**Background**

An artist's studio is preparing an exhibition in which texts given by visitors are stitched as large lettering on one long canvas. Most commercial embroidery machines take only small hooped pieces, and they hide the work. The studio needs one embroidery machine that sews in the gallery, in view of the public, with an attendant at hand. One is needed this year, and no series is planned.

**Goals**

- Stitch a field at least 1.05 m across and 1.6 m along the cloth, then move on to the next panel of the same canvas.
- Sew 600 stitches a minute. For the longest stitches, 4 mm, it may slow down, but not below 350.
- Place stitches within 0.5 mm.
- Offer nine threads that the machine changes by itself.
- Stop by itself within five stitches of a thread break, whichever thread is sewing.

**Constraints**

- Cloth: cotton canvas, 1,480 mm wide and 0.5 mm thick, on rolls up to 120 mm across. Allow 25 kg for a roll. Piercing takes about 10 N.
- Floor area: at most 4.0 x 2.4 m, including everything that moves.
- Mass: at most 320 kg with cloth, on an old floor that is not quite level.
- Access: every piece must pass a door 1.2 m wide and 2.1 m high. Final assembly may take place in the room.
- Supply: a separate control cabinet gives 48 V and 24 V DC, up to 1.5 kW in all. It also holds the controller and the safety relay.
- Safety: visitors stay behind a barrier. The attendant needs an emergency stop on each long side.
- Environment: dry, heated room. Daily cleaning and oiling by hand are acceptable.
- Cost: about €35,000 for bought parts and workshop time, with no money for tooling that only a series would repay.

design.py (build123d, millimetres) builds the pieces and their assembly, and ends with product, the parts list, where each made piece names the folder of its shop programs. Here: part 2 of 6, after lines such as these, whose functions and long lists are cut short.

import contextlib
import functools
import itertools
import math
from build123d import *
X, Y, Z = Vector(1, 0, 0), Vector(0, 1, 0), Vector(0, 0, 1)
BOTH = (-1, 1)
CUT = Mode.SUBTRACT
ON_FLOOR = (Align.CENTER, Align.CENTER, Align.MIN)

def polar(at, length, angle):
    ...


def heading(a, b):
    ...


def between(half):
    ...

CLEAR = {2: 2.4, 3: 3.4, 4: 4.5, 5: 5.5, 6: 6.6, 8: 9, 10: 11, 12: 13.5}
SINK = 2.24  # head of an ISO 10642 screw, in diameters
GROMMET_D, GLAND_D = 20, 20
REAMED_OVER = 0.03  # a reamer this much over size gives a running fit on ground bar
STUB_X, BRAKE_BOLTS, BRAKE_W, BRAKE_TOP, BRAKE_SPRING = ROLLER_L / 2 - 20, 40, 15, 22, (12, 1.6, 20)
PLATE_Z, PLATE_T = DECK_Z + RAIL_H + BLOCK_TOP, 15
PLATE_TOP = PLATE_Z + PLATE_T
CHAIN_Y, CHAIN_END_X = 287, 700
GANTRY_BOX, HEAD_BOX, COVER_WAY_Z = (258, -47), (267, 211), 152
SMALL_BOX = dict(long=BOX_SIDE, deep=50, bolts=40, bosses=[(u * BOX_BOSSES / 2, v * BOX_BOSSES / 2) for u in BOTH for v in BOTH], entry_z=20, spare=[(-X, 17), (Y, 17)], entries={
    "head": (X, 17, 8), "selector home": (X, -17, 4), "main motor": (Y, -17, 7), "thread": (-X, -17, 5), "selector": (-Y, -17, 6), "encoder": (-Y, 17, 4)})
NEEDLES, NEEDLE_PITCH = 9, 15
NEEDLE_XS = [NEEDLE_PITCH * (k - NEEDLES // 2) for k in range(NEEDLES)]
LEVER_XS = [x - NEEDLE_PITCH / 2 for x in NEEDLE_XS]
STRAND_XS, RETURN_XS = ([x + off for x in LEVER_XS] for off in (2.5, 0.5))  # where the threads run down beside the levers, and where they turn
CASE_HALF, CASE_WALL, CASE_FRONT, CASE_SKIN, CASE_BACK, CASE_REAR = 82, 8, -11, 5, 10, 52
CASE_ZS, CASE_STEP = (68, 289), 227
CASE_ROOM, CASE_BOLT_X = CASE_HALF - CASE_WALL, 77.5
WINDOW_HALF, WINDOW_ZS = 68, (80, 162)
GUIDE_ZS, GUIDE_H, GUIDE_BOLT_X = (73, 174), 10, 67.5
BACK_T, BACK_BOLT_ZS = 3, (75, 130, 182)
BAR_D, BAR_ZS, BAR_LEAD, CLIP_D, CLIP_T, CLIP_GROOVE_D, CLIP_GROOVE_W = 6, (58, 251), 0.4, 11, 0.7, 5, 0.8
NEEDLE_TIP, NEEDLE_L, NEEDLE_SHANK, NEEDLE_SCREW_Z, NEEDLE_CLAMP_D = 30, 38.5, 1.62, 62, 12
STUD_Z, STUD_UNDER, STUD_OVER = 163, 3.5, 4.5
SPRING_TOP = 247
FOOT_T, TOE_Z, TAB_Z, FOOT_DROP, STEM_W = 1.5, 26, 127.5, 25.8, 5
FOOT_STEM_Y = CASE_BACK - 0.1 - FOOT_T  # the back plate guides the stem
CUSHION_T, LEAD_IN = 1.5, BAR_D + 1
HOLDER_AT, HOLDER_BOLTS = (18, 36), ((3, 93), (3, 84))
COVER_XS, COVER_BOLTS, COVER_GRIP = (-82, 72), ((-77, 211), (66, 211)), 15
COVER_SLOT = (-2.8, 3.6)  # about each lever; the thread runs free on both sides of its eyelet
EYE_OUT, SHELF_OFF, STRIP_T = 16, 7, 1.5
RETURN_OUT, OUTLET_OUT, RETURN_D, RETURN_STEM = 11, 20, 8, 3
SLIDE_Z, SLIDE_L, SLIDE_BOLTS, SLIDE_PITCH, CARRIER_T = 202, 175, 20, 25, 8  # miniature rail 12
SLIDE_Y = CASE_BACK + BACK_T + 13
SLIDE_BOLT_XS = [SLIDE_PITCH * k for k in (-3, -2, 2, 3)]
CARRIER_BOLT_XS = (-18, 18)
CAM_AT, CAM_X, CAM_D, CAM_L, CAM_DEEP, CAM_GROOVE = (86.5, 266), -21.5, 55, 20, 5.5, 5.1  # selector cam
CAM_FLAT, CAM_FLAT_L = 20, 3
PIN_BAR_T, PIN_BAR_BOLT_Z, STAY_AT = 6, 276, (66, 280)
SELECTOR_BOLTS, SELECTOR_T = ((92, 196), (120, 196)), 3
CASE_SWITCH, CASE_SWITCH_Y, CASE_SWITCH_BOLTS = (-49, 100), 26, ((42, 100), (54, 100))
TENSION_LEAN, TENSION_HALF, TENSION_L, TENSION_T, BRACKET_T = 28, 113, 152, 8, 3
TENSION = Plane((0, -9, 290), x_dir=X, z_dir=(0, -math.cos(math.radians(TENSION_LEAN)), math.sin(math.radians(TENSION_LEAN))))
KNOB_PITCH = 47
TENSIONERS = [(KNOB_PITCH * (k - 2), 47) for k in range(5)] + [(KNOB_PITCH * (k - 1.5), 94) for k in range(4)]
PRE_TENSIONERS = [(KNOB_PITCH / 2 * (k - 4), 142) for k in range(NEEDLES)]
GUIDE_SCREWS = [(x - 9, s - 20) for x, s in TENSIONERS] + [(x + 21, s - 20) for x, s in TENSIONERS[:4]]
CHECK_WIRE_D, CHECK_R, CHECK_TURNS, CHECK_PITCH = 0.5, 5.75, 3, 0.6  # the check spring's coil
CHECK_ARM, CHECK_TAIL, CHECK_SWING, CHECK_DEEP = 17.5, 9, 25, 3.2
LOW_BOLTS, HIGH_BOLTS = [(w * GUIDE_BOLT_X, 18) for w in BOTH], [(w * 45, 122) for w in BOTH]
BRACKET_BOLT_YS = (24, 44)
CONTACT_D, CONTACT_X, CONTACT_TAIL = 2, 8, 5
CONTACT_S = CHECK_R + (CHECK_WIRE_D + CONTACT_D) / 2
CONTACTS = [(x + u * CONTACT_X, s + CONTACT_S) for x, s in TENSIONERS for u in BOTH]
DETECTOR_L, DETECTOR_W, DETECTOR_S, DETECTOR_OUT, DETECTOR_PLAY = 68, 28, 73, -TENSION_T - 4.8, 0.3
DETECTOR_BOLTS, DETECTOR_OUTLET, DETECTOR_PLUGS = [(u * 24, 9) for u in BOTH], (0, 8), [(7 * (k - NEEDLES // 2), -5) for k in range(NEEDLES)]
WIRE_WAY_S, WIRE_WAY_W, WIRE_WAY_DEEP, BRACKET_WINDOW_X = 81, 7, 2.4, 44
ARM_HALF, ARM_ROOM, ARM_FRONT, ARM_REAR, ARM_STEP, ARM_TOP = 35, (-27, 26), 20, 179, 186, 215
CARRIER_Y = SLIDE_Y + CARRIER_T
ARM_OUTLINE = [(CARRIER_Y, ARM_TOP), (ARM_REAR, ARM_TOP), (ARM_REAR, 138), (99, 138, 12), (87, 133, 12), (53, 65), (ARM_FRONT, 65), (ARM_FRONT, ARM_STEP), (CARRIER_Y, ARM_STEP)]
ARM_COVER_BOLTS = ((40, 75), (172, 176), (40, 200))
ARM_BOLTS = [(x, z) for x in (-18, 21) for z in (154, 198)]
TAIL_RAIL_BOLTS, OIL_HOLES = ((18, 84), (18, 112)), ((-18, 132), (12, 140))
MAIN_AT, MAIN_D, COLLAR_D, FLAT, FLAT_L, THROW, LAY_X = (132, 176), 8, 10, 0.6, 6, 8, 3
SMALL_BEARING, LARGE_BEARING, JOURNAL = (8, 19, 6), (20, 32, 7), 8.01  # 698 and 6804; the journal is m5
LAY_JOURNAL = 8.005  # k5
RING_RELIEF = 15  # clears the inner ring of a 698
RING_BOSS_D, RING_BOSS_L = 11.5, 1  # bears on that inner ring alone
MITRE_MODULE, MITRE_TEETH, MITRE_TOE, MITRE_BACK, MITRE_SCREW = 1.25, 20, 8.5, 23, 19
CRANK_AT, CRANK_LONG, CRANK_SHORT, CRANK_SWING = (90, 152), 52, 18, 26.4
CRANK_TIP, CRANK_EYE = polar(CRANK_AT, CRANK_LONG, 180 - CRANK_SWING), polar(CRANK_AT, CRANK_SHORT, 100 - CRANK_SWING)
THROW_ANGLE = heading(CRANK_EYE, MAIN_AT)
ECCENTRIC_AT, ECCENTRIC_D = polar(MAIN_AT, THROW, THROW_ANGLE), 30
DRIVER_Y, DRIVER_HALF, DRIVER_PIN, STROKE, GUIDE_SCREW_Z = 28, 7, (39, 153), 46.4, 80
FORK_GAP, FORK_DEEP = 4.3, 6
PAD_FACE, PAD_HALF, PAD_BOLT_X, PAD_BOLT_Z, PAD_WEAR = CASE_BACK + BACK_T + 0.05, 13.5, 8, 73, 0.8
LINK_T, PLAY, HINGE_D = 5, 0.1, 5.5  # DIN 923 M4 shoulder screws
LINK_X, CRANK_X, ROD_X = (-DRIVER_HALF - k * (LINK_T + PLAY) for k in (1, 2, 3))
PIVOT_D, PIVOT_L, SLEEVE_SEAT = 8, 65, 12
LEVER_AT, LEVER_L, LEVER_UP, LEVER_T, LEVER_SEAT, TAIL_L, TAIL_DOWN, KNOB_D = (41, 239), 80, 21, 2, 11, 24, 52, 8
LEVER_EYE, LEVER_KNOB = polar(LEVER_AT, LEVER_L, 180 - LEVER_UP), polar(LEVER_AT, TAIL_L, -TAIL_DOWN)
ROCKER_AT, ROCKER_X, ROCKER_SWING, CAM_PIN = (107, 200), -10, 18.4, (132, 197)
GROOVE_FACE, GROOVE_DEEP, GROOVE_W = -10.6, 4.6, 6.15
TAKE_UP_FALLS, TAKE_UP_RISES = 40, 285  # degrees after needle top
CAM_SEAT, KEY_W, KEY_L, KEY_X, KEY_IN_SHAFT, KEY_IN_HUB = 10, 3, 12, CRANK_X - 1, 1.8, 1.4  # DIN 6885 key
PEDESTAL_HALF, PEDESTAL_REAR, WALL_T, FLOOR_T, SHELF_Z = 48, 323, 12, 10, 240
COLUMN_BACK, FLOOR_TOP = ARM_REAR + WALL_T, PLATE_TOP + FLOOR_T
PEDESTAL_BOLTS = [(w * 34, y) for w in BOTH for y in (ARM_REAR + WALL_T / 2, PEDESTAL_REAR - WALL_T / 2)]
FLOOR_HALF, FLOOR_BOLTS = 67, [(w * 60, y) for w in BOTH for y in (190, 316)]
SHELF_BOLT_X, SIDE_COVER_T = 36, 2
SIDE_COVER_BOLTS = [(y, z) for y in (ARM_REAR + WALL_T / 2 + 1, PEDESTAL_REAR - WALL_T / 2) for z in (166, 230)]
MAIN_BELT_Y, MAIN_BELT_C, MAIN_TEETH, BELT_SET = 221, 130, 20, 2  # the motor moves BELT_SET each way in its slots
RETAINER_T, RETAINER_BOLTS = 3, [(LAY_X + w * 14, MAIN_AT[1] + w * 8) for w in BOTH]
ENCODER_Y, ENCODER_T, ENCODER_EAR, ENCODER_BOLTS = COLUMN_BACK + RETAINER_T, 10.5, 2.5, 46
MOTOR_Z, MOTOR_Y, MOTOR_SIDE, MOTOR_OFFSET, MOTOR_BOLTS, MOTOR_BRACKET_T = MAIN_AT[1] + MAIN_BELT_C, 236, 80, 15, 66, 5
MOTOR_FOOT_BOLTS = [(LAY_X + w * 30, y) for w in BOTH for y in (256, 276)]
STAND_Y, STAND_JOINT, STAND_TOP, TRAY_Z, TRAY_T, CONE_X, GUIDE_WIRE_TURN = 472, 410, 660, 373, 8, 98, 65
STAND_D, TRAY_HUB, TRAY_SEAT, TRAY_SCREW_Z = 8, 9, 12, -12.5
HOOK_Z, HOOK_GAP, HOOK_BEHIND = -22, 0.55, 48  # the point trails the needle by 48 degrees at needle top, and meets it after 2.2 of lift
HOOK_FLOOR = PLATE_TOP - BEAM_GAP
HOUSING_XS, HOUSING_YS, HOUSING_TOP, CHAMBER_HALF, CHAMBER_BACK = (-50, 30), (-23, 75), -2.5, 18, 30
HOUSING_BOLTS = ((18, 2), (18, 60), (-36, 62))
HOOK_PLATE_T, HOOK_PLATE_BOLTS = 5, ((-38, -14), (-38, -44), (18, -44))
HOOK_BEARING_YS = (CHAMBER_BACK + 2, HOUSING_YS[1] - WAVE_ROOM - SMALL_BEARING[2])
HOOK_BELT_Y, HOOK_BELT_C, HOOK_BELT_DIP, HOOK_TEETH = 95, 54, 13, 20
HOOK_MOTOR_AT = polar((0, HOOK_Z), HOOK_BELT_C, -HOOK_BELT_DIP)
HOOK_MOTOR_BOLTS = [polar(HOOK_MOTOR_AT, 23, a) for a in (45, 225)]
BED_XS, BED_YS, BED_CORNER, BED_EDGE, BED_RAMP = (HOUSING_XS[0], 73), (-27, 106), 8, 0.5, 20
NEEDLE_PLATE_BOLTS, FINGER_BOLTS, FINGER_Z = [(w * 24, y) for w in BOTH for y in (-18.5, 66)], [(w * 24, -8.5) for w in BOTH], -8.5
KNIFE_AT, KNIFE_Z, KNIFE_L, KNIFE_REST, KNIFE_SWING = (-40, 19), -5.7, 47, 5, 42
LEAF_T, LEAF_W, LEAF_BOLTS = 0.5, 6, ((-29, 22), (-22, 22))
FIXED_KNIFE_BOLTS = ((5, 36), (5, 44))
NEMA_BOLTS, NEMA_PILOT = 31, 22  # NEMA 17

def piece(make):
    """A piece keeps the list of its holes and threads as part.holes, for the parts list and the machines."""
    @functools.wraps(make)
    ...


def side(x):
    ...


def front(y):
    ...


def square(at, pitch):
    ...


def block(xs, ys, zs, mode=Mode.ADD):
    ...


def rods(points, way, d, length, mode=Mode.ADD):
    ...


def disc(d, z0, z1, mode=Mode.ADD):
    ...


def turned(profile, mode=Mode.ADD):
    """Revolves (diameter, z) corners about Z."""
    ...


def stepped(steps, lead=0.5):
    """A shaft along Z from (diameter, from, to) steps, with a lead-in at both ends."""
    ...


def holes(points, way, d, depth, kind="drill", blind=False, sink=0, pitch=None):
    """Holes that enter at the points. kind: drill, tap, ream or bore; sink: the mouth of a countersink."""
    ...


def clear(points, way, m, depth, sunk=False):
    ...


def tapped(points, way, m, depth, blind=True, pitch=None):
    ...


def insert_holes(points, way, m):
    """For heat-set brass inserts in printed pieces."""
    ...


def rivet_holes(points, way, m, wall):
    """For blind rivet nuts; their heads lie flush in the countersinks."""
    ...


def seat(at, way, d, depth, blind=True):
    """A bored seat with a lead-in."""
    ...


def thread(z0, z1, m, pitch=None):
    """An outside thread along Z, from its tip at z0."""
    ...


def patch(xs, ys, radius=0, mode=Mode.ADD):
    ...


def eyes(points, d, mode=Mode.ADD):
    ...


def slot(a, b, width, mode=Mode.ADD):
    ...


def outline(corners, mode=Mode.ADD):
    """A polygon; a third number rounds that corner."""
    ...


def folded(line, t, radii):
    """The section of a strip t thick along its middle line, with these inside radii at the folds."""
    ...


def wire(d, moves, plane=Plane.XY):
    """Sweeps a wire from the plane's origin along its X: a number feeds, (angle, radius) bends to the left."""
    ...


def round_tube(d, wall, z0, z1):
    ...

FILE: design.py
# ---------------------------------------------------------------- pedestal and thread stand
@piece
def make_pedestal_floor():
    with BuildPart() as plate:
        block(between(FLOOR_HALF), (ARM_REAR - 4, PEDESTAL_REAR + 4), (PLATE_TOP, FLOOR_TOP))
        clear([(x, y, PLATE_TOP) for x, y in PEDESTAL_BOLTS], Z, 6, FLOOR_T, sunk=True)
        holes([(x, y, FLOOR_TOP) for x, y in FLOOR_BOLTS], -Z, 8, FLOOR_T)  # oversize, to centre the needle in the plate's hole
    return plate.part


def wall_holes(y):
    tapped([(x, v, FLOOR_TOP) for x, v in PEDESTAL_BOLTS if abs(v - y) < WALL_T], Z, 6, 17)
    for w in BOTH:
        tapped([(w * PEDESTAL_HALF, v, z) for v, z in SIDE_COVER_BOLTS if abs(v - y) < WALL_T], X * -w, 4, 7)


@piece
def make_column():
    """Carries the arm and the lay shaft's rear bearing. The motor's pulley is seen through its window; that shaft has the gearhead's bearings only."""
    half, shoulder, top = PEDESTAL_HALF, SHELF_Z + FLOOR_T, MOTOR_Z + 34
    with BuildPart() as column:
        with BuildSketch(front(COLUMN_BACK)):
            outline([(-half, FLOOR_TOP), (half, FLOOR_TOP), (half, shoulder), (LAY_X + 27, shoulder, 2), (LAY_X + 27, top), (LAY_X - 27, top), (LAY_X - 27, shoulder, 2), (-half, shoulder)])
        extrude(amount=WALL_T)
        seat((LAY_X, COLUMN_BACK, MAIN_AT[1]), -Y, SMALL_BEARING[1], WALL_T, blind=False)
        holes([(LAY_X, COLUMN_BACK, MOTOR_Z)], -Y, 20, WALL_T)
        tapped([(x, COLUMN_BACK, z) for x, z in RETAINER_BOLTS], -Y, 4, WALL_T, blind=False)
        clear([(x, COLUMN_BACK, z) for x, z in ARM_BOLTS], -Y, 6, WALL_T)
        clear([(w * SHELF_BOLT_X, ARM_REAR, SHELF_Z + FLOOR_T / 2) for w in BOTH], Y, 4, WALL_T, sunk=True)
        wall_holes(ARM_REAR + WALL_T / 2)
    return column.part


@piece
def make_bearing_retainer():
    """Takes the mitre gear's thrust from the rear bearing's outer ring, and carries the needle's encoder"""
    z = MAIN_AT[1]
    with BuildPart() as plate:
        with BuildSketch(front(ENCODER_Y)):
            patch((LAY_X - 29, LAY_X + 29), (z - 15, z + 15), 3)
        extrude(amount=RETAINER_T)
        holes([(LAY_X, ENCODER_Y, z)], -Y, RING_RELIEF, RETAINER_T)
        clear([(x, ENCODER_Y, v) for x, v in RETAINER_BOLTS], -Y, 4, RETAINER_T, sunk=True)
        tapped([(LAY_X + w * ENCODER_BOLTS / 2, ENCODER_Y, z) for w in BOTH], -Y, 3, RETAINER_T, blind=False)
    return plate.part


@piece
def make_pedestal_back():
    y = PEDESTAL_REAR - WALL_T / 2
    with BuildPart() as wall:
        block(between(PEDESTAL_HALF), (PEDESTAL_REAR - WALL_T, PEDESTAL_REAR), (FLOOR_TOP, SHELF_Z))
        wall_holes(y)
        tapped([(w * SHELF_BOLT_X / 2, y, SHELF_Z) for w in BOTH], -Z, 4, 12)
    return wall.part


@piece
def make_shelf():
    with BuildPart() as shelf:
        with BuildSketch(Plane.XY.offset(SHELF_Z)):
            patch(between(PEDESTAL_HALF), (COLUMN_BACK, PEDESTAL_REAR))
            patch((LAY_X - 23, LAY_X + 23), (COLUMN_BACK - 10, MAIN_BELT_Y + 10), 5, CUT)  # the belt passes here
        extrude(amount=FLOOR_T)
        tapped([(w * SHELF_BOLT_X, COLUMN_BACK, SHELF_Z + FLOOR_T / 2) for w in BOTH], Y, 4, 10)
        clear([(w * SHELF_BOLT_X / 2, PEDESTAL_REAR - WALL_T / 2, SHELF_Z + FLOOR_T) for w in BOTH], -Z, 4, FLOOR_T, sunk=True)
        tapped([(x, y, SHELF_Z + FLOOR_T) for x, y in MOTOR_FOOT_BOLTS], -Z, 6, FLOOR_T, blind=False)
    return shelf.part


@piece
def make_side_cover(hand):
    with BuildPart() as cover:
        with BuildSketch(side(0)):
            patch((COLUMN_BACK, PEDESTAL_REAR), (FLOOR_TOP, SHELF_Z), 2)
            for y, z in SIDE_COVER_BOLTS[:2]:
                slot((y, z), (y + 10, z), 10)
        extrude(amount=SIDE_COVER_T)
        clear([(0, y, z) for y, z in SIDE_COVER_BOLTS], X, 4, SIDE_COVER_T)
        holes([(0, CHAIN_Y, COVER_WAY_Z)], X, GROMMET_D, SIDE_COVER_T)  # cable way
        if hand > 0:
            rivet_holes([(SIDE_COVER_T, HEAD_BOX[0] + w * SMALL_BOX["bolts"] / 2, HEAD_BOX[1]) for w in BOTH], -X, 4, SIDE_COVER_T)
    return cover.part


def make_left_side_cover():
    return make_side_cover(-1)


def make_right_side_cover():
    return make_side_cover(1)


@piece
def make_motor_bracket():
    t, foot, middle = MOTOR_BRACKET_T, SHELF_Z + FLOOR_T, MOTOR_Z + MOTOR_OFFSET
    with BuildPart() as bracket:
        with BuildSketch(side(LAY_X - MOTOR_SIDE / 2)):
            folded([(MOTOR_Y - t / 2, middle + MOTOR_SIDE / 2 + 5), (MOTOR_Y - t / 2, foot + t / 2), (MOTOR_Y + 64, foot + t / 2)], t, [t])
        extrude(amount=MOTOR_SIDE)
        with BuildSketch(front(MOTOR_Y)):  # the motor is lifted in these slots to tighten its belt
            for (x, z), width in [((LAY_X, MOTOR_Z), 35), *[(spot, CLEAR[5]) for spot in square((LAY_X, middle), MOTOR_BOLTS)]]:
                slot((x, z - BELT_SET), (x, z + BELT_SET), width)
        extrude(amount=t, mode=CUT)
        clear([(x, y, foot + t) for x, y in MOTOR_FOOT_BOLTS], -Z, 6, t)
    return bracket.part


@piece
def make_stand_rod():
    length = STAND_JOINT - PLATE_Z
    with BuildPart() as rod:
        stepped([(STAND_D, 0, length)], 0.8)
        thread(0, 26, STAND_D)
        tapped([(0, 0, length)], -Z, 5, 11)
    return rod.part


@piece
def make_threaded_pin(length, both_ends):
    with BuildPart() as pin:
        stepped([(5, 0, length)])
        thread(0, 10, 5)
        if both_ends:
            thread(length, length - 10, 5)
    return pin.part


def make_top_rod():
    return make_threaded_pin(STAND_TOP - 1 - STAND_JOINT + 10, True)


def make_cone_pin():
    return make_threaded_pin(140, False)


@piece
def make_tray():
    """Its top is z = 0."""
    with BuildPart() as tray:
        with BuildSketch():
            SlotCenterToCenter(2 * CONE_X, 112)
        extrude(amount=-TRAY_T)
        chamfer(tray.edges().filter_by(Plane.XY), 1.5)
        holes([(0, 0, 0)], -Z, TRAY_SEAT + 0.2, TRAY_T)
        insert_holes([(w * CONE_X, 0, 0) for w in BOTH], -Z, 5)
    return tray.part


@piece
def make_tray_collar():
    """Glued into the tray; its screw clamps it on the rod."""
    with BuildPart() as collar:
        stepped([(16, -TRAY_T - TRAY_HUB, -TRAY_T), (TRAY_SEAT, -TRAY_T, 0)])
        holes([(0, 0, 0)], -Z, STAND_D + 0.2, TRAY_T + TRAY_HUB)
        tapped([(-8, 0, TRAY_SCREW_Z)], X, 4, 4.5, blind=False)
    return collar.part


GUIDE_WIRE_D, GUIDE_WIRE, SLIT = 2, [12, (55, 9), 4, (180, 9), 200, (180, 9), 4, (55, 9), 12], 3.2


@piece
def make_wire_clamp():
    """Screws onto the top rod; the guide wire goes into its slit from +Y and lies at z = 0."""
    with BuildPart() as clamp:
        stepped([(14, -9, 8)], 1)
        tapped([(0, 0, 8)], -Z, 5, 17, blind=False)
        block(between(8), (-GUIDE_WIRE_D / 2, 8), (-GUIDE_WIRE_D / 2, SLIT - GUIDE_WIRE_D / 2), CUT)
    return clamp.part


@piece
def make_guide_wire():
    """Starts at the tip of its left eye."""
    with BuildPart() as guide:
        wire(GUIDE_WIRE_D, GUIDE_WIRE)
    return guide.part


# ---------------------------------------------------------------- arm and needle drive
def shaft_seats(x, way, end_play=0):
    """The main shaft's bearing and the two pivot pins, in one wall."""
    _, outside, width = SMALL_BEARING
    seat((x, *MAIN_AT), way, outside, width + end_play)
    holes([Vector(x, *MAIN_AT) + way * (width + end_play)], way, RING_RELIEF, 0.5, blind=True)
    holes([(x, *CRANK_AT), (x, *ROCKER_AT)], way, PIVOT_D, 6.6, "ream", blind=True)


@piece
def make_arm():
    """Open on the left, where its cover closes it."""
    left, right = ARM_ROOM
    with BuildPart() as arm:
        with BuildSketch(side(left)):
            outline(ARM_OUTLINE)
        extrude(amount=ARM_HALF - left)
        with BuildSketch(side(left)):  # inside corners rounded for the cutter
            outline([(10, 85), (55, 85, 8), (83, 138, 20), (98, 143, 20), (165, 143, 8), (165, 209, 8), (46, 209, 8), (46, 188), (36, 183, 7.5), (36, 174), (10, 174)])
        extrude(amount=right - left, mode=CUT)
        block((left, ROCKER_X + LINK_T + 1), (48, 119), (200, ARM_TOP), CUT)  # the rocker rises through here
        shaft_seats(right, X)
        holes([(LAY_X, ARM_REAR, MAIN_AT[1])], -Y, RING_RELIEF, 14)
        seat((LAY_X, ARM_REAR, MAIN_AT[1]), -Y, SMALL_BEARING[1], 12)
        holes([(0, DRIVER_Y, 65)], Z, MAIN_D, 20, "ream")
        holes([(0, DRIVER_Y, ARM_STEP)], -Z, MAIN_D, 12, "ream")
        tapped([(left, DRIVER_Y, GUIDE_SCREW_Z)], X, 4, -left - 3, blind=False)
        tapped([(left, y, z) for y, z in ARM_COVER_BOLTS], X, 4, 9)
        tapped([(x, ARM_REAR, z) for x, z in ARM_BOLTS], -Y, 6, 14, blind=False)
        tapped([(x, CARRIER_Y, SLIDE_Z + 4) for x in CARRIER_BOLT_XS], Y, 4, 9)
        tapped([(x, y, ARM_TOP) for x, y in TAIL_RAIL_BOLTS], -Z, 4, 6, blind=False)
        holes([(x, y, ARM_TOP) for x, y in OIL_HOLES], -Z, 3, 6)
        tapped([(x, ARM_FRONT, PAD_BOLT_Z) for x in between(PAD_BOLT_X)], Y, 3, 7)
    return arm.part


@piece
def make_arm_cover():
    left = ARM_ROOM[0]
    with BuildPart() as cover:
        with BuildSketch(side(-ARM_HALF)):
            outline(ARM_OUTLINE)
        extrude(amount=ARM_HALF + left)
        shaft_seats(left, -X, end_play=0.2)
        clear([(left, y, z) for y, z in ARM_COVER_BOLTS], -X, 4, ARM_HALF + left)
        tapped([(left, y, z) for y, z in (*SELECTOR_BOLTS, *CASE_SWITCH_BOLTS)], -X, 4, ARM_HALF + left, blind=False)
    return cover.part


def screw_flat(z):
    block((MAIN_D / 2 - FLAT, MAIN_D), between(MAIN_D), (z - FLAT_L / 2, z + FLAT_L / 2), CUT)


@piece
def make_main_shaft():
    """Along Z, which is the head's x; keyed for cam and eccentric, with a flat for the mitre gear."""
    left, right = ARM_ROOM
    toe = LAY_X + MITRE_TOE
    with BuildPart() as shaft:
        stepped([(JOURNAL, left - 5.8, left), (CAM_SEAT - 0.6, left, left), (CAM_SEAT, left + 0.3, GROOVE_FACE), (12, GROOVE_FACE, toe), (JOURNAL, toe, right + 5.8)])
        with BuildSketch(side(CAM_SEAT / 2)):
            slot((0, KEY_X - (KEY_L - KEY_W) / 2), (0, KEY_X + (KEY_L - KEY_W) / 2), KEY_W)
        extrude(amount=-KEY_IN_SHAFT, mode=CUT)
        screw_flat(LAY_X + MITRE_SCREW)
    return shaft.part


LAY_SCREW_YS = (MAIN_AT[0] + MITRE_SCREW, MAIN_BELT_Y - 10.7)


@piece
def make_lay_shaft():
    """Along Z, which is y from the main shaft; both bearings are pressed onto its journal."""
    collar, journal = ARM_REAR - 12 - MAIN_AT[0], COLUMN_BACK - MAIN_AT[0]
    with BuildPart() as shaft:
        stepped([(MAIN_D, 9, MITRE_BACK), (COLLAR_D, MITRE_BACK, collar), (LAY_JOURNAL, collar, journal), (MAIN_D, journal + 1, MAIN_BELT_Y + 7 - MAIN_AT[0])])
        for y in LAY_SCREW_YS:
            screw_flat(y - MAIN_AT[0])
    return shaft.part


@piece
def make_pilot_ring():
    """Centres the arm on the column, and spaces the lay shaft's bearings; it leaves them 0.1 of end play."""
    length = 11.9
    with BuildPart() as ring:
        stepped([(SMALL_BEARING[1] - 0.02, 0, length)])
        holes([(0, 0, length)], -Z, RING_RELIEF, length)
    return ring.part


def keyed_bore(z0, z1, x=0):
    holes([(x, 0, z1)], -Z, CAM_SEAT, z1 - z0, "ream")
    block((x, x + CAM_SEAT / 2 + KEY_IN_HUB), between(KEY_W / 2), (z0, z1), CUT)


@piece
def make_eccentric():
    """About its own middle; the shaft passes THROW toward -X. Its boss keeps the flange off the arm's cover and the bearing's outer ring."""
    boss, flange = ARM_ROOM[0] + 0.3, ROD_X - PLAY
    z0 = boss + RING_BOSS_L
    with BuildPart() as eccentric:
        turned([(0, z0), (33, z0), (34, z0 + 0.5), (34, flange), (ECCENTRIC_D - 0.04, flange), (ECCENTRIC_D - 0.04, CRANK_X - 0.4), (ECCENTRIC_D - 0.84, CRANK_X), (0, CRANK_X)])
        rods([(-THROW, 0, boss)], Z, RING_BOSS_D, RING_BOSS_L)
        keyed_bore(boss, CRANK_X, -THROW)
    return eccentric.part


def take_up_drop(turn):
    """The share of its stroke by which the take-up has dropped, so many degrees after needle top."""
    if turn < TAKE_UP_RISES:
        return (1 - math.cos(math.pi * max(turn - TAKE_UP_FALLS, 0) / (TAKE_UP_RISES - TAKE_UP_FALLS))) / 2
    return (1 + math.cos(math.pi * (turn - TAKE_UP_RISES) / (360 - TAKE_UP_RISES))) / 2


def cam_path(turn):
    """Where the rocker's roller lies on the cam, whose X is the keyway."""
    pin = polar(ROCKER_AT, math.dist(ROCKER_AT, CAM_PIN), heading(ROCKER_AT, CAM_PIN) - ROCKER_SWING * take_up_drop(turn % 360))
    return polar((0, 0), math.dist(MAIN_AT, pin), heading(MAIN_AT, pin) - turn - THROW_ANGLE)


@piece
def make_take_up_cam():
    with BuildPart() as cam:
        disc(54, CRANK_X, GROOVE_FACE)
        with BuildSketch(Plane.XY.offset(GROOVE_FACE)):
            for hand, mode in ((1, Mode.ADD), (-1, CUT)):
                bank = [polar(cam_path(a), GROOVE_W / 2, heading(cam_path(a - 0.1), cam_path(a + 0.1)) + 90 * hand) for a in range(0, 360, 5)]
                add(Face(Wire([Edge.make_spline([Vector(p) for p in bank], periodic=True)])), mode=mode)
        extrude(amount=-GROOVE_DEEP, mode=CUT)
        keyed_bore(CRANK_X, GROOVE_FACE)
    return cam.part


@piece
def make_needle_rod():
    with BuildPart() as rod:
        with BuildSketch(side(ROD_X)):
            eyes([ECCENTRIC_AT], ECCENTRIC_D + 8)
            slot(ECCENTRIC_AT, CRANK_EYE, 11)
        extrude(amount=LINK_T)
        holes([(ROD_X, *ECCENTRIC_AT)], X, ECCENTRIC_D, LINK_T, "bore")
        holes([(ROD_X, *CRANK_EYE)], X, HINGE_D, LINK_T, "ream")
    return rod.part


@piece
def make_bell_crank():
    with BuildPart() as crank:
        with BuildSketch(side(CRANK_X)):
            eyes([CRANK_AT], SLEEVE_SEAT + 7)
            slot(CRANK_AT, CRANK_TIP, 11)
            slot(CRANK_AT, CRANK_EYE, 11)
        extrude(amount=LINK_T)
        holes([(CRANK_X, *CRANK_AT)], X, SLEEVE_SEAT, LINK_T, "ream")
        holes([(CRANK_X, *CRANK_TIP)], X, HINGE_D, LINK_T, "ream")
        tapped([(CRANK_X, *CRANK_EYE)], X, 4, LINK_T, blind=False)
    return crank.part


@piece
def make_driver_link():
    with BuildPart() as link:
        with BuildSketch(side(LINK_X)):
            slot(CRANK_TIP, DRIVER_PIN, 11)
        extrude(amount=LINK_T)
        holes([(LINK_X, *DRIVER_PIN)], X, HINGE_D, LINK_T, "ream")
        tapped([(LINK_X, *CRANK_TIP)], X, 4, LINK_T, blind=False)
    return link.part

@piece
def make_driver():
    """Slides on the guide shaft; its fork takes the stud of the selected needle bar."""
    jaw, low, high = CASE_BACK + BACK_T + 1, 141, 172
    with BuildPart() as driver:
        with BuildSketch(side(-DRIVER_HALF)):
            outline([(jaw, high), (35, high), (35, 161, 3), (45, 159), (45, low), (21, low), (21, 154, 3), (jaw, 154)])
        extrude(amount=2 * DRIVER_HALF)
        block(between(DRIVER_HALF), (jaw, jaw + FORK_DEEP), (STUD_Z - FORK_GAP / 2, STUD_Z + FORK_GAP / 2), CUT)
        holes([(0, DRIVER_Y, high)], -Z, MAIN_D + REAMED_OVER, high - low, "ream")
        tapped([(-DRIVER_HALF, *DRIVER_PIN)], X, 4, 2 * DRIVER_HALF, blind=False)
    return driver.part


@piece
def make_guide_shaft():
    with BuildPart() as shaft:
        stepped([(MAIN_D, 65, ARM_STEP)])
    return shaft.part


@piece
def make_pivot_sleeve(x):
    """Bonded into the lever whose left face lies at x; along Z, which is the head's x."""
    left, right = ARM_ROOM[0] + PLAY, ARM_ROOM[1] - PLAY
    with BuildPart() as sleeve:
        stepped([(SLEEVE_SEAT - 0.6, left, x), (SLEEVE_SEAT - 0.03, x, x + LINK_T), (14, x + LINK_T, right)], 0.3)
        holes([(0, 0, left)], Z, PIVOT_D + REAMED_OVER, right - left, "ream")
    return sleeve.part


def make_crank_sleeve():
    return make_pivot_sleeve(CRANK_X)


def make_rocker_sleeve():
    return make_pivot_sleeve(ROCKER_X)


ROCKER_WAY, ROCKER_REACH, JAW_LEAD = heading(ROCKER_AT, LEVER_KNOB), math.dist(ROCKER_AT, LEVER_KNOB), 0.8


def along_rocker(u, v, *radius):
    return (*polar(polar(ROCKER_AT, u, ROCKER_WAY), v, ROCKER_WAY + 90), *radius)


def fork_gap(wider=0):
    root, mouth, half = ROCKER_REACH - 8 - wider, ROCKER_REACH + 6, KNOB_D / 2 + 0.25 + wider
    return [along_rocker(mouth, -half), along_rocker(root, -half, 3 + wider), along_rocker(root, half, 3 + wider), along_rocker(mouth, half)]


@piece
def make_rocker():
    """Its roller runs in the cam's groove; its fork takes the tail of the selected take-up lever, which comes in from either side."""
    half = [(0, 5), (ROCKER_REACH - 20, 4, 10), (ROCKER_REACH - 11, 7.6, 5), (ROCKER_REACH + 1.2, 7.6, 1)]
    with BuildPart() as rocker:
        with BuildSketch(side(ROCKER_X)):
            eyes([ROCKER_AT], SLEEVE_SEAT + 7)
            slot(ROCKER_AT, CAM_PIN, 11)
            outline([along_rocker(u, -v, *radius) for u, v, *radius in half] + [along_rocker(*corner) for corner in half[::-1]])
            outline(fork_gap(), CUT)
        extrude(amount=LINK_T)
        for x, way in ((ROCKER_X, 1), (ROCKER_X + LINK_T, -1)):  # lead-ins
            with BuildSketch(side(x)):
                outline(fork_gap(JAW_LEAD))
            with BuildSketch(side(x + way * JAW_LEAD)):
                outline(fork_gap())
            loft(ruled=True, mode=CUT)
        holes([(ROCKER_X, *ROCKER_AT)], X, SLEEVE_SEAT, LINK_T, "ream")
        tapped([(ROCKER_X, *CAM_PIN)], X, 3, LINK_T, blind=False)
    return rocker.part


TAIL_RAIL_T, TAIL_GAP, RAMP_L, RAMP_DEEP = 6, LINK_T + 1.4, 1.3, 0.6


@piece
def make_tail_rail():
    """Holds the idle take-up levers up by their tails; the rocker works in its gap. Oversize holes set it in line with the rocker's fork."""
    edge, travel, gap_x = LEVER_KNOB[0] + KNOB_D / 2, NEEDLE_XS[-1] + 4, ROCKER_X + LINK_T / 2
    with BuildPart() as rail:
        with BuildSketch(Plane.XY.offset(ARM_TOP)):
            patch((LEVER_XS[0] - travel, LEVER_XS[-1] + travel), (edge, edge + 14), 2)
            patch((ARM_ROOM[0], 28), (edge + 4, 122), 4)
            slot((gap_x, 50), (gap_x, 106), TAIL_GAP, CUT)
            ramp = [(TAIL_GAP / 2 + RAMP_L, 0), (TAIL_GAP / 2, RAMP_DEEP)]  # so short that a tail is in the fork before it leaves the edge
            outline([(gap_x + u, edge + v) for u, v in ramp] + [(gap_x - u, edge + v) for u, v in ramp[::-1]], CUT)
        extrude(amount=TAIL_RAIL_T)
        clear([(x, y, ARM_TOP + TAIL_RAIL_T) for x, y in TAIL_RAIL_BOLTS], -Z, 5, TAIL_RAIL_T)
    return rail.part


@piece
def make_rail_carrier():
    with BuildPart() as carrier:
        block(between(SLIDE_L / 2 + 3), (SLIDE_Y, CARRIER_Y), (SLIDE_Z - 10, SLIDE_Z + 10))
        tapped([(x, SLIDE_Y, SLIDE_Z) for x in SLIDE_BOLT_XS], Y, 3, CARRIER_T, blind=False)
        clear([(x, SLIDE_Y, SLIDE_Z + 4) for x in CARRIER_BOLT_XS], Y, 4, CARRIER_T, sunk=True)
    return carrier.part


@piece
def make_slide_pad():
    """The lower end of the needle case leans on it; it is faced to fit, so its own screws lie below that face. Two screw heads meet its ends and stop the case."""
    with BuildPart() as pad:
        block(between(PAD_HALF), (PAD_FACE, ARM_FRONT), (PAD_BOLT_Z - 6, PAD_BOLT_Z + 6))
        holes([(x, PAD_FACE, PAD_BOLT_Z) for x in between(PAD_BOLT_X)], Y, CLEAR[3], ARM_FRONT - PAD_FACE, sink=SINK * 3 + 2 * PAD_WEAR)
    return pad.part


@piece
def make_selector_plate():
    """Stands on the arm's cover and carries the selector's geared stepper"""
    y, z = CAM_AT
    with BuildPart() as plate:
        with BuildSketch(side(-ARM_HALF - SELECTOR_T)):
            outline([(80, 188, 4), (130, 188, 4), (130, 215, 10), (y + 21, z - 21, 10), (y + 21, z + 21, 4), (y - 21, z + 21, 4), (y - 21, z - 24, 6), (80, 226, 6)])
        extrude(amount=SELECTOR_T)
        holes([(-ARM_HALF, y, z)], -X, NEMA_PILOT + 0.3, SELECTOR_T)
        clear([(-ARM_HALF, u, v) for u, v in square(CAM_AT, NEMA_BOLTS)], -X, 3, SELECTOR_T)
        clear([(-ARM_HALF, u, v) for u, v in SELECTOR_BOLTS], -X, 4, SELECTOR_T)
    return plate.part


@piece
def make_selector_switch_bracket():
    """Its switch sees the edge of the back plate go by, and so finds the case's home"""
    t, (x, z) = 2, CASE_SWITCH
    with BuildPart() as bracket:
        with BuildSketch(Plane.XY.offset(z - 10)):
            folded([(x - 10, CASE_SWITCH_Y + t / 2), (-ARM_HALF - t / 2, CASE_SWITCH_Y + t / 2), (-ARM_HALF - t / 2, 60)], t, [t])
        extrude(amount=20)
        holes([(x, CASE_SWITCH_Y, z)], Y, 8.5, t)
        clear([(-ARM_HALF, u, v) for u, v in CASE_SWITCH_BOLTS], -X, 4, t)
    return bracket.part


@piece
def make_selector_cam():
    """A barrel cam about Z: one turn moves the case by one needle. The groove crosses z = 0 at +X"""
    floor, rim, half = CAM_D / 2 - CAM_DEEP, CAM_D / 2 + 1, CAM_GROOVE / 2
    with BuildPart() as cam:
        disc(CAM_D, *between(CAM_L / 2))
        section = Face(Wire.make_polygon([(floor, 0, -half), (rim, 0, -half), (rim, 0, half), (floor, 0, half)]))
        turn = Solid.sweep(section, Edge.make_helix(NEEDLE_PITCH, NEEDLE_PITCH, floor), is_frenet=True)
        for k in (-1, 0):
            add(Pos(0, 0, k * NEEDLE_PITCH) * turn, mode=CUT)
        for w in BOTH:  # flats take off the feather edges where the groove runs out
            block((-rim, -CAM_FLAT), between(rim), (w * (CAM_L / 2 - CAM_FLAT_L), w * CAM_L / 2), CUT)
        holes([(0, 0, CAM_L / 2)], -Z, MAIN_D, CAM_L, "ream")
        holes([(-CAM_D / 2, 0, 0)], X, 5, 16, blind=True)
        tapped([(16 - CAM_D / 2, 0, 0)], X, 4, CAM_D / 2 - 19, blind=False)
    return cam.part


# ---------------------------------------------------------------- needle case
@piece
def make_needle_case():
    """A channel, open at the back, top and bottom."""
    (low, high), inner = CASE_ZS, CASE_FRONT + CASE_SKIN
    with BuildPart() as case:
        with BuildSketch(side(-CASE_HALF)):
            outline([(CASE_FRONT, low), (CASE_BACK, low), (CASE_BACK, CASE_STEP), (CASE_REAR, CASE_STEP), (CASE_REAR, high), (CASE_FRONT, high)])
        extrude(amount=2 * CASE_HALF)
        block(between(CASE_ROOM), (inner, CASE_REAR), CASE_ZS, CUT)
        with BuildSketch(front(inner)):
            patch(between(WINDOW_HALF), WINDOW_ZS, 4)
            for x in LEVER_XS:
                slot((x, 186), (x, 274), 4)
        extrude(amount=CASE_SKIN, mode=CUT)
        clear([(w * GUIDE_BOLT_X, CASE_FRONT, z) for w in BOTH for z in GUIDE_ZS], Y, 3, CASE_SKIN)
        tapped([(x, CASE_FRONT, z) for x, z in COVER_BOLTS[1:]], Y, 3, CASE_SKIN, blind=False)
        tapped([(x, CASE_FRONT, z) for x, z in COVER_BOLTS[:1]], Y, 3, 7)
        for w in BOTH:
            tapped([(w * CASE_BOLT_X, CASE_BACK, z) for z in BACK_BOLT_ZS], -Y, 3, 8)
            tapped([(w * CASE_BOLT_X, CASE_REAR, PIN_BAR_BOLT_Z)], -Y, 3, 8)
            tapped([(w * CASE_BOLT_X, y, high) for y in BRACKET_BOLT_YS], -Z, 3, 7)
            tapped([(w * CASE_HALF, y, z) for y, z in HOLDER_BOLTS], X * -w, 3, CASE_WALL, blind=False)
            clear([(w * CASE_HALF, *LEVER_AT)], X * -w, 5, CASE_WALL)
            holes([(w * CASE_HALF, -3, z) for z in (192, 197, 265)], X * -w, 2.5, CASE_WALL)  # oil holes
    return case.part


@piece
def make_bar_guide():
    """Nine reamed bores for the bars, and notches for the stems of the feet."""
    face = CASE_FRONT + CASE_SKIN
    with BuildPart() as guide:
        block(between(CASE_ROOM - 0.05), (face, CASE_BACK - 0.1), between(GUIDE_H / 2))
        for x in NEEDLE_XS:
            block((x - STEM_W / 2 - 0.2, x + STEM_W / 2 + 0.2), (FOOT_STEM_Y - 0.2, CASE_BACK), between(GUIDE_H / 2), CUT)
        holes([(x, 0, GUIDE_H / 2) for x in NEEDLE_XS], -Z, BAR_D + REAMED_OVER, GUIDE_H, "ream", sink=LEAD_IN)
        tapped([(w * GUIDE_BOLT_X, face, 0) for w in BOTH], Y, 3, 7)
    return guide.part


@piece
def make_foot_stop():
    """A rubber strip on the lower guide, behind the bars' clips, on which the shoulders of the feet land"""
    with BuildPart() as strip:
        with BuildSketch():
            patch(between(CASE_ROOM - 1), (CLIP_D / 2 + 0.5, CASE_BACK - 0.1))
            for x in NEEDLE_XS:
                patch((x - STEM_W / 2 - 0.4, x + STEM_W / 2 + 0.4), (FOOT_STEM_Y - 0.4, CASE_BACK), mode=CUT)
        extrude(amount=CUSHION_T)
    return strip.part


@piece
def make_back_plate():
    """Hangs the case on its slide; the slots keep the bars from turning"""
    with BuildPart() as plate:
        with BuildSketch(front(CASE_BACK + BACK_T)):
            patch(between(CASE_HALF), (CASE_ZS[0], SLIDE_Z + 16), 2)
            for x in NEEDLE_XS:
                slot((x, STUD_Z - STROKE - 2), (x, STUD_Z + 2), 4.3, CUT)
        extrude(amount=BACK_T)
        for z in BACK_BOLT_ZS:
            clear([(w * CASE_BOLT_X, CASE_BACK + BACK_T, z) for w in BOTH], -Y, 3, BACK_T, sunk=z > BACK_BOLT_ZS[0])
        clear([(x, CASE_BACK, z) for x, z in square((0, SLIDE_Z), SLIDE_BOLTS)], Y, 3, BACK_T, sunk=True)
    return plate.part


CLIP_ZS = (TAB_Z - CUSHION_T - CLIP_T, SPRING_TOP)


@piece
def make_needle_bar():
    """The socket takes the 1.62 shank of a DBxK5 needle; grooves for DIN 6799 clips."""
    with BuildPart() as bar:
        stepped([(BAR_D, *BAR_ZS)], BAR_LEAD)
        for z in CLIP_ZS:
            low, high = (z + CLIP_T / 2 + w * CLIP_GROOVE_W / 2 for w in BOTH)
            turned([(CLIP_GROOVE_D, low), (BAR_D, low), (BAR_D, high), (CLIP_GROOVE_D, high)], CUT)
        holes([(0, 0, BAR_ZS[0])], Z, 1.7, NEEDLE_TIP + NEEDLE_L - BAR_ZS[0], blind=True)
        holes([(0, -BAR_D / 2, NEEDLE_SCREW_Z)], Y, 3.2, 2.4, blind=True)
        with Locations(Plane((0, 2.4 - BAR_D / 2, NEEDLE_SCREW_Z), z_dir=Y)):  # the drill's point
            Cone(1.6, 0, 1, align=ON_FLOOR, mode=CUT)
    return bar.part


@piece
def make_stud_block():
    with BuildPart() as stud:
        block(between(5), (-5, 9), (-STUD_UNDER, STUD_OVER))
        holes([(0, 0, STUD_OVER)], -Z, BAR_D + REAMED_OVER, STUD_UNDER + STUD_OVER, "ream", sink=LEAD_IN)
        tapped([(0, 9, 0)], -Y, 4, 7, blind=False)
    return stud.part


@piece
def make_needle_clamp():
    with BuildPart() as clamp:
        stepped([(NEEDLE_CLAMP_D, -4, 4.5)])
        holes([(0, 0, 4.5)], -Z, BAR_D + REAMED_OVER, 8.5, "ream", sink=LEAD_IN)
        tapped([(0, -NEEDLE_CLAMP_D / 2, 0)], Y, 3, 4, blind=False)
    return clamp.part


@piece
def make_presser_foot():
    """Its tab rides on the bar; its shoulders land on the foot stop as its sole meets the cloth."""
    t, shoulder = FOOT_T, GUIDE_ZS[0] + GUIDE_H / 2 + CUSHION_T + FOOT_DROP
    with BuildPart() as foot:
        with BuildSketch(side(-5)):
            folded([(-3.6, TOE_Z + t / 2), (FOOT_STEM_Y + t / 2, TOE_Z + t / 2), (FOOT_STEM_Y + t / 2, TAB_Z + t / 2), (-5.3, TAB_Z + t / 2)], t, [t, t])
        extrude(amount=10)
        with BuildSketch(Plane.XY.offset(TOE_Z)):
            patch(between(6), (-5, CASE_BACK))
            eyes([(0, 0)], 7, CUT)
            patch(between(STEM_W / 2), (0, CASE_BACK), mode=CUT)
        extrude(amount=shoulder - TOE_Z, mode=CUT)
        holes([(0, 0, TOE_Z)], Z, 3, t)
        holes([(0, 0, TAB_Z)], Z, BAR_D + 0.3, t)
    return foot.part


@piece
def make_coil(outer, wire_d, fitted):
    with BuildPart() as coil:
        round_tube(outer, wire_d, 0, fitted)
    return coil.part


# Springs as (outside, wire, fitted length)
BAR_SPRING = (9.2, 0.55, SPRING_TOP - GUIDE_ZS[1] - GUIDE_H / 2)
FOOT_SPRING = (8.5, 0.5, STUD_Z - STUD_UNDER - TAB_Z - FOOT_T)
TENSION_SPRING, PRE_SPRING = (12, 0.8, 15.8), (7, 0.45, 9)


def make_bar_spring():
    return make_coil(*BAR_SPRING)


def make_foot_spring():
    return make_coil(*FOOT_SPRING)


def make_tension_spring():
    return make_coil(*TENSION_SPRING)


def make_pre_tension_spring():
    return make_coil(*PRE_SPRING)


def make_brake_spring():
    return make_coil(*BRAKE_SPRING)


@piece
def make_take_up_lever():
    tail = [polar(end, half, a - TAIL_DOWN) for end, half, a in ((LEVER_AT, 5, 90), (LEVER_AT, 5, -90), (LEVER_KNOB, 1.6, -90), (LEVER_KNOB, 1.6, 90))]
    with BuildPart() as lever:
        with BuildSketch(side(-LEVER_T / 2)):
            eyes([LEVER_AT], 16)
            eyes([LEVER_EYE], 9)
            eyes([LEVER_KNOB], KNOB_D)
            slot(LEVER_AT, LEVER_EYE, 6)
            outline(tail)
        extrude(amount=LEVER_T)
        holes([(-LEVER_T / 2, *LEVER_AT)], X, LEVER_SEAT, LEVER_T, "ream")
        holes([(-LEVER_T / 2, *LEVER_EYE)], X, 5.1, LEVER_T)
    return lever.part


HUB_START = -CASE_ROOM + 0.05 - LEVER_XS[0]


@piece
def make_lever_hub():
    """The lever sits at z = 0; the hubs space the levers."""
    with BuildPart() as hub:
        stepped([(LEVER_SEAT - 0.05, HUB_START, LEVER_T / 2), (14, LEVER_T / 2, HUB_START + NEEDLE_PITCH - 0.05)], 0.3)
        holes([(0, 0, HUB_START)], Z, PIVOT_D + REAMED_OVER, NEEDLE_PITCH - 0.05, "ream")
    return hub.part


@piece
def make_lever_spacer():
    start = LEVER_XS[-1] + HUB_START + NEEDLE_PITCH
    with BuildPart() as spacer:
        stepped([(14, start, CASE_ROOM - 0.05)], 0.3)
        holes([(0, 0, start)], Z, PIVOT_D + 0.2, CASE_ROOM - 0.05 - start)
    return spacer.part


@piece
def make_tie_rod(d, half, m):
    with BuildPart() as rod:
        stepped([(d, -half, half)], 0.4)
        for w in BOTH:
            tapped([(0, 0, w * half)], Z * -w, m, 2 * m + 2)
    return rod.part


def make_lever_shaft():
    return make_tie_rod(PIVOT_D, CASE_ROOM - 0.05, 5)


def make_holder_rod():
    return make_tie_rod(6, CASE_HALF, 3)


@piece
def make_holder_bracket():
    """Carries the rod behind the needles; the thread tails are parked between the turns of the coil on it."""
    with BuildPart() as bracket:
        with BuildSketch(side(0)):
            outline([(-3, 99, 2), (9, 99, 2), (10, 76, 10), (15, 66, 8), (15, 50, 8), (25, 33, 4), (16, 28, 4), (-4, 56, 8)])
        extrude(amount=STRIP_T)
        clear([(0, y, z) for y, z in (*HOLDER_BOLTS, HOLDER_AT)], X, 3, STRIP_T)
        holes([(0, 6, 62)], X, 11, STRIP_T)
    return bracket.part


@piece
def make_angle_strip(eye_xs, eye_out, return_xs=()):
    """An angle strip on the face z = 0, its screws on X and its shelf of eyelets toward +Y."""
    t = STRIP_T
    with BuildPart() as strip:
        with BuildSketch(side(-75)):
            folded([(-4, t / 2), (SHELF_OFF - t / 2, t / 2), (SHELF_OFF - t / 2, eye_out + 6)], t, [t])
        extrude(amount=150)
        clear([(w * GUIDE_BOLT_X, 0, t) for w in BOTH], -Z, 3, t)
        holes([(x, SHELF_OFF, eye_out) for x in eye_xs], -Y, 5.1, t)
        if return_xs:
            holes([(x, SHELF_OFF, RETURN_OUT) for x in return_xs], -Y, RETURN_STEM + 0.1, t)
    return strip.part


# Each strip's eyelets, how far out they stand, and its return rings; the upper and the lower one hang upside down
STRIPS = {"Upper thread guide": ([-x for x in STRAND_XS], EYE_OUT), "Middle thread guide": (STRAND_XS, OUTLET_OUT, RETURN_XS), "Thread guide": (NEEDLE_XS, EYE_OUT)}


def make_upper_thread_guide():
    return make_angle_strip(*STRIPS["Upper thread guide"])


def make_middle_thread_guide():
    """Each thread comes down to a ring, turns up to its take-up lever, and goes down again through the eyelet in front."""
    return make_angle_strip(*STRIPS["Middle thread guide"])


def make_thread_guide():
    return make_angle_strip(*STRIPS["Thread guide"])


@piece
def make_lever_cover():
    """Ribs that keep fingers and threads off the take-up levers."""
    with BuildPart() as cover:
        with BuildSketch(side(COVER_XS[0])):
            with BuildLine():
                ribs = ThreePointArc((-35, 200), (-43, 238), (-40, 262))
                FilletPolyline(ribs @ 1, (-28, 262), (-26, 282), (CASE_FRONT, 282), radius=4)
                Polyline((CASE_FRONT, 282), (CASE_FRONT, 199), ribs @ 0)
            make_face()
        extrude(amount=COVER_XS[1] - COVER_XS[0])
        for x in LEVER_XS:
            for back, zs in ((CASE_FRONT, (204, 275)), (-16, (195, 285))):  # for the lever, and for its three strands of thread
                block([x + off for off in COVER_SLOT], (-45, back), zs, CUT)
        holes([(x, -45, z) for x, z in COVER_BOLTS], Y, 6.2, 45 + CASE_FRONT - COVER_GRIP, blind=True)
        clear([(x, CASE_FRONT, z) for x, z in COVER_BOLTS], -Y, 3, COVER_GRIP)
    return cover.part


SELECTOR_PIN_XS = [CAM_X + x for x in NEEDLE_XS]


@piece
def make_pin_bar():
    """One pin a needle, for the selector cam"""
    face = CASE_REAR + PIN_BAR_T
    with BuildPart() as bar:
        block((SELECTOR_PIN_XS[0] - 6.5, CASE_HALF), (CASE_REAR, face), (CAM_AT[1] - 8, CASE_ZS[1] - 2))
        rods([(x, face, CAM_AT[1]) for x in SELECTOR_PIN_XS], Y, 5, PIN_BAR_T)
        holes([(STAY_AT[0], face, STAY_AT[1])], -Y, STAY_D + 0.1, PIN_BAR_T)
        clear([(w * CASE_BOLT_X, face, PIN_BAR_BOLT_Z) for w in BOTH], -Y, 3, PIN_BAR_T, sunk=True)
    return bar.part


STAY_D, STAY = 5, [14, (10, 10), 50, (80, 8), 12]


@piece
def make_cable_stay():
    with BuildPart() as stay:
        wire(STAY_D, STAY)
    return stay.part


# ---------------------------------------------------------------- tensions
def on_base(spots, out=0):
    return [TENSION.from_local_coords((x, s, out)) for x, s in spots]


def on_detector(spots):
    return [(x, DETECTOR_S + s) for x, s in spots]


@piece
def make_tension_bracket():
    """A foot on the case's walls and a leg behind the tension base, with a window for posts, contact pins and detector board"""
    t, floor = BRACKET_T, CASE_ZS[1]
    top = on_base([(0, 130)], -TENSION_T - t / 2)[0]
    knee = top - TENSION.y_dir * ((top.Z - floor - t / 2) / TENSION.y_dir.Z)
    with BuildPart() as bracket:
        with BuildSketch(side(-CASE_HALF)):
            folded([(top.Y, top.Z), (knee.Y, knee.Z), (CASE_REAR, knee.Z)], t, [t])
        extrude(amount=2 * CASE_HALF)
        for w in BOTH:
            block((w * 72, w * CASE_HALF), (CASE_FRONT, 15), (floor, floor + t), CUT)
            block((w * 72, w * CASE_HALF), (CASE_FRONT, 80), (floor + t, top.Z + t), CUT)
        with BuildSketch(TENSION.offset(-TENSION_T)):
            for w in BOTH:
                outline([(w * 73, 60), (w * 73, 131), (w * 58, 131), (w * 58, 75)])
            window = [(59, 41), (59, 57), (BRACKET_WINDOW_X, 72), (BRACKET_WINDOW_X, 106)]
            outline([(w * x, s, t) for w in BOTH for x, s in window[::w]])
        extrude(amount=-t, mode=CUT)
        tapped(on_base(LOW_BOLTS + HIGH_BOLTS, -TENSION_T), -TENSION.z_dir, 3, t, blind=False)
        clear([(w * CASE_BOLT_X, y, floor + t) for w in BOTH for y in BRACKET_BOLT_YS], -Z, 3, t, sunk=True)
    return bracket.part


@piece
def make_tension_base():
    """Its face is z = 0, with y up the slope."""
    t, half = TENSION_T, TENSION_HALF
    local = lambda y, z: tuple(TENSION.to_local_coords(Vector(0, y, z)))[1:]
    sole = CASE_ZS[1] + BRACKET_T + 0.3
    with BuildPart() as base:
        with BuildSketch():
            outline([(-CASE_HALF, 0), (CASE_HALF, 0), (half, 26, 6), (half, TENSION_L, 6), (-half, TENSION_L, 6), (-half, 26, 6)])
        extrude(amount=-t - 12)
        block(between(half - 3), (-1, TENSION_L - 3), (-t - 12, -t), CUT)
        block(between(half), (-1, 30), (-t - 12, -t), CUT)
        with BuildSketch(side(-half)):  # bevel that stands on the case
            outline([local(-12, CASE_ZS[1] + 0.3), local(30, CASE_ZS[1] + 0.3), local(10, 270)])
        extrude(amount=2 * half, mode=CUT)
        for x in (-CASE_HALF, CASE_HALF - 4):
            with BuildSketch(side(x)):  # cheeks
                outline([(10, -t + 1), local(4, sole), local(CASE_REAR, sole), local(CASE_REAR, sole + 14), (96, -t - 5), (96, -t + 1)])
            extrude(amount=4)
        with BuildSketch(mode=Mode.PRIVATE) as pocket:  # the check spring's coil lies round a boss, and its arm swings between its contact pin and a wall
            rest = CHECK_R + CHECK_WIRE_D / 2
            pulled = [polar(polar((0, 0), rest - CHECK_WIRE_D, 90 - CHECK_SWING), reach, -CHECK_SWING) for reach in (CHECK_ARM + 3, 0)]
            Circle(rest + 0.8)
            outline([(-CHECK_TAIL - 1, rest - 1.2), (-CHECK_TAIL - 1, CONTACT_S), (CHECK_ARM + 3, CONTACT_S), *pulled])
            fillet(pocket.vertices().filter_by(lambda corner: abs(math.hypot(corner.X, corner.Y) - rest - 0.8) < 0.01 and 1 < corner.Y < rest - 1), 0.6)
            Circle(rest - CHECK_WIRE_D - 0.2, mode=CUT)
        with BuildSketch():
            with Locations(*TENSIONERS):
                add(pocket.sketch)
        extrude(amount=-CHECK_DEEP, mode=CUT)
        for u in BOTH:  # the outer contacts' wires pass under the cheeks and the bracket
            block((u * (BRACKET_WINDOW_X - 6), u * 2 * KNOB_PITCH), [WIRE_WAY_S + s for s in between(WIRE_WAY_W / 2)], (-t, WIRE_WAY_DEEP - t), CUT)
        low = DETECTOR_S - DETECTOR_W / 2
        for grow, floor, mode in ((2.5, -t, Mode.ADD), (DETECTOR_PLAY, DETECTOR_OUT, CUT), (-1, -t, CUT)):  # a ledge with a rim, under the detector board's plugs
            block(between(DETECTOR_L / 2 + grow), (low - grow, low + 12), (DETECTOR_OUT - BOARD_T, floor), mode)
        bosses = [(x, s, DETECTOR_OUT) for x, s in on_detector(DETECTOR_BOLTS)]
        rods(bosses, Z, 8, -t - DETECTOR_OUT)
        insert_holes(bosses, Z, 3)
        down = lambda spots: [(x, s, 0) for x, s in spots]
        insert_holes(down(TENSIONERS), -Z, 4)
        insert_holes(down(PRE_TENSIONERS + GUIDE_SCREWS), -Z, 3)
        holes(down(CONTACTS), -Z, CONTACT_D + 0.1, t)
        clear(down(LOW_BOLTS + HIGH_BOLTS), -Z, 3, t)
    return base.part


DISC, PRE_DISC = (34, 6.2, 0.8, 1.6), (14, 4.7, 0.5, 1)  # outside, bore, thickness, dish
DISC_STACK, PRE_DISC_STACK = (2 * t + dish for _, _, t, dish in (DISC, PRE_DISC))


@piece
def make_tension_knob():
    roof = DISC_STACK + TENSION_SPRING[2]
    with BuildPart() as knob:
        turned([(0, 8), (30, 8), (30, 13), (25, 14), (23, 24), (19.5, 25), (18.5, 30), (17, 31), (0, 31)])
        holes([(0, 0, 8)], Z, 14, roof - 8, "bore", blind=True)
        holes([(0, 0, 31)], -Z, 7, 3, "bore", blind=True)
        tapped([(0, 0, roof)], Z, 4, 28 - roof, blind=False)
    return knob.part


@piece
def make_pre_tension_knob():
    roof = PRE_DISC_STACK + PRE_SPRING[2]
    with BuildPart() as knob:
        turned([(0, 8), (15, 8), (15, 12), (13.5, 19), (12, 20), (0, 20)])
        holes([(0, 0, 8)], Z, 8, roof - 8, "bore", blind=True)
        holes([(0, 0, 20)], -Z, 5, 2, "bore", blind=True)
        tapped([(0, 0, roof)], Z, 3, 18 - roof, blind=False)
    return knob.part


CHECK_HOOK, CHECK_ARM_Z, GUIDE_SPACER = [CHECK_ARM, (90, 1), 3, (-170, 1.2), 1.2], -0.7, 3
CHECK_TAIL_Z = CHECK_ARM_Z - CHECK_TURNS * CHECK_PITCH


@piece
def make_check_spring():
    """A torsion coil about the post, under the discs. The thread draws its hook down by 8, with 0.2 to 0.3 N; going back, it takes up the slack.
    It bridges its two contact pins: a whole thread lifts the arm off its pin once a stitch, a broken one doesn't."""
    d = CHECK_WIRE_D
    with BuildPart() as spring:
        round_tube(2 * CHECK_R + d + 0.04, d + 0.04, CHECK_TAIL_Z - d / 2 - 0.02, CHECK_ARM_Z + d / 2 + 0.02)
        rods([(0, CHECK_R, CHECK_TAIL_Z)], -X, d, CHECK_TAIL)
        wire(d, CHECK_HOOK, Plane((0, CHECK_R, CHECK_ARM_Z), x_dir=X, z_dir=-Y))
    return spring.part


# ---------------------------------------------------------------- hook unit
SPINDLE_D = 12
KNIFE_BOLTS = [polar((0, 0), 3.2, a) for a in (0, 180)]


@piece
def make_hook_housing():
    (near, far), top = HOUSING_YS, HOUSING_TOP
    with BuildPart() as housing:
        block(HOUSING_XS, HOUSING_YS, (HOOK_FLOOR, top))
        with BuildSketch(Plane.XY.offset(top)):  # the hook's chamber
            patch(between(CHAMBER_HALF), (near - 10, CHAMBER_BACK), 5.5)
        extrude(amount=HOOK_Z - 19.5 - top, mode=CUT)
        with BuildSketch(Plane.XY.offset(top)):  # room for the moving knife
            patch((HOUSING_XS[0] - 10, 1), (-13, 54), 3.5)
        extrude(amount=FINGER_Z - top, mode=CUT)
        block((0, HOUSING_XS[1]), (-13, -4), (FINGER_Z, top), CUT)  # seat of the finger
        with BuildSketch(Plane.XY.offset(top)):  # seat of the fixed knife
            patch((-5, 15), (20, 52), 3.5)
        extrude(amount=KNIFE_Z + 1 - top, mode=CUT)
        holes([(0, far, HOOK_Z)], -Y, RING_RELIEF, far - CHAMBER_BACK)
        seat((0, far, HOOK_Z), -Y, SMALL_BEARING[1], far - CHAMBER_BACK - 2)
        holes([(*KNIFE_AT, FINGER_Z)], -Z, SPINDLE_D + REAMED_OVER, FINGER_Z - HOOK_FLOOR, "ream")
        tapped([(x, y, top) for x, y in NEEDLE_PLATE_BOLTS], -Z, 2, 5)
        tapped([(x, y, FINGER_Z) for x, y in (*FINGER_BOLTS, *LEAF_BOLTS)], -Z, 2, 5)
        tapped([(x, y, KNIFE_Z + 1) for x, y in FIXED_KNIFE_BOLTS], -Z, 2, 4.5)
        tapped([(x, y, HOOK_FLOOR) for x, y in HOUSING_BOLTS], Z, 5, 11)
        tapped([(x, far, z) for x, z in HOOK_PLATE_BOLTS], -Y, 4, 9)
    return housing.part


HOOK_SCREW_Y, HOOK_PULLEY_SCREW_Y = 23, HOOK_BELT_Y - 10


@piece
def make_hook_shaft():
    """Along Z, which is y from the needle. The hook turns and slides on its round end, for timing and gap."""
    near, far = HOOK_BEARING_YS[0] + SMALL_BEARING[2], HOOK_BEARING_YS[1]
    with BuildPart() as shaft:
        stepped([(MAIN_D, 18, near), (COLLAR_D, near, far), (MAIN_D, far, HOOK_BELT_Y + 6)])
        screw_flat(HOOK_PULLEY_SCREW_Y)
    return shaft.part


@piece
def make_hook_motor_plate():
    """Carries the hook's servo, and presses the wave washer onto the rear bearing."""
    back = HOUSING_YS[1] + HOOK_PLATE_T
    with BuildPart() as plate:
        with BuildSketch(front(back)):
            patch((HOUSING_XS[0] + 4, BED_XS[1] + 3), (HOOK_FLOOR + 1, HOUSING_TOP - 1), 3)
            for (x, z), width in [(HOOK_MOTOR_AT, 30.3), *[(spot, CLEAR[4]) for spot in HOOK_MOTOR_BOLTS]]:  # the motor slides in these slots to tighten its belt
                slot((x - BELT_SET / 2, z), (x + BELT_SET / 2, z), width, CUT)
        extrude(amount=HOOK_PLATE_T)
        holes([(0, back, HOOK_Z)], -Y, RING_RELIEF, HOOK_PLATE_T)
        clear([(x, back, z) for x, z in HOOK_PLATE_BOLTS], -Y, 4, HOOK_PLATE_T)
    return plate.part
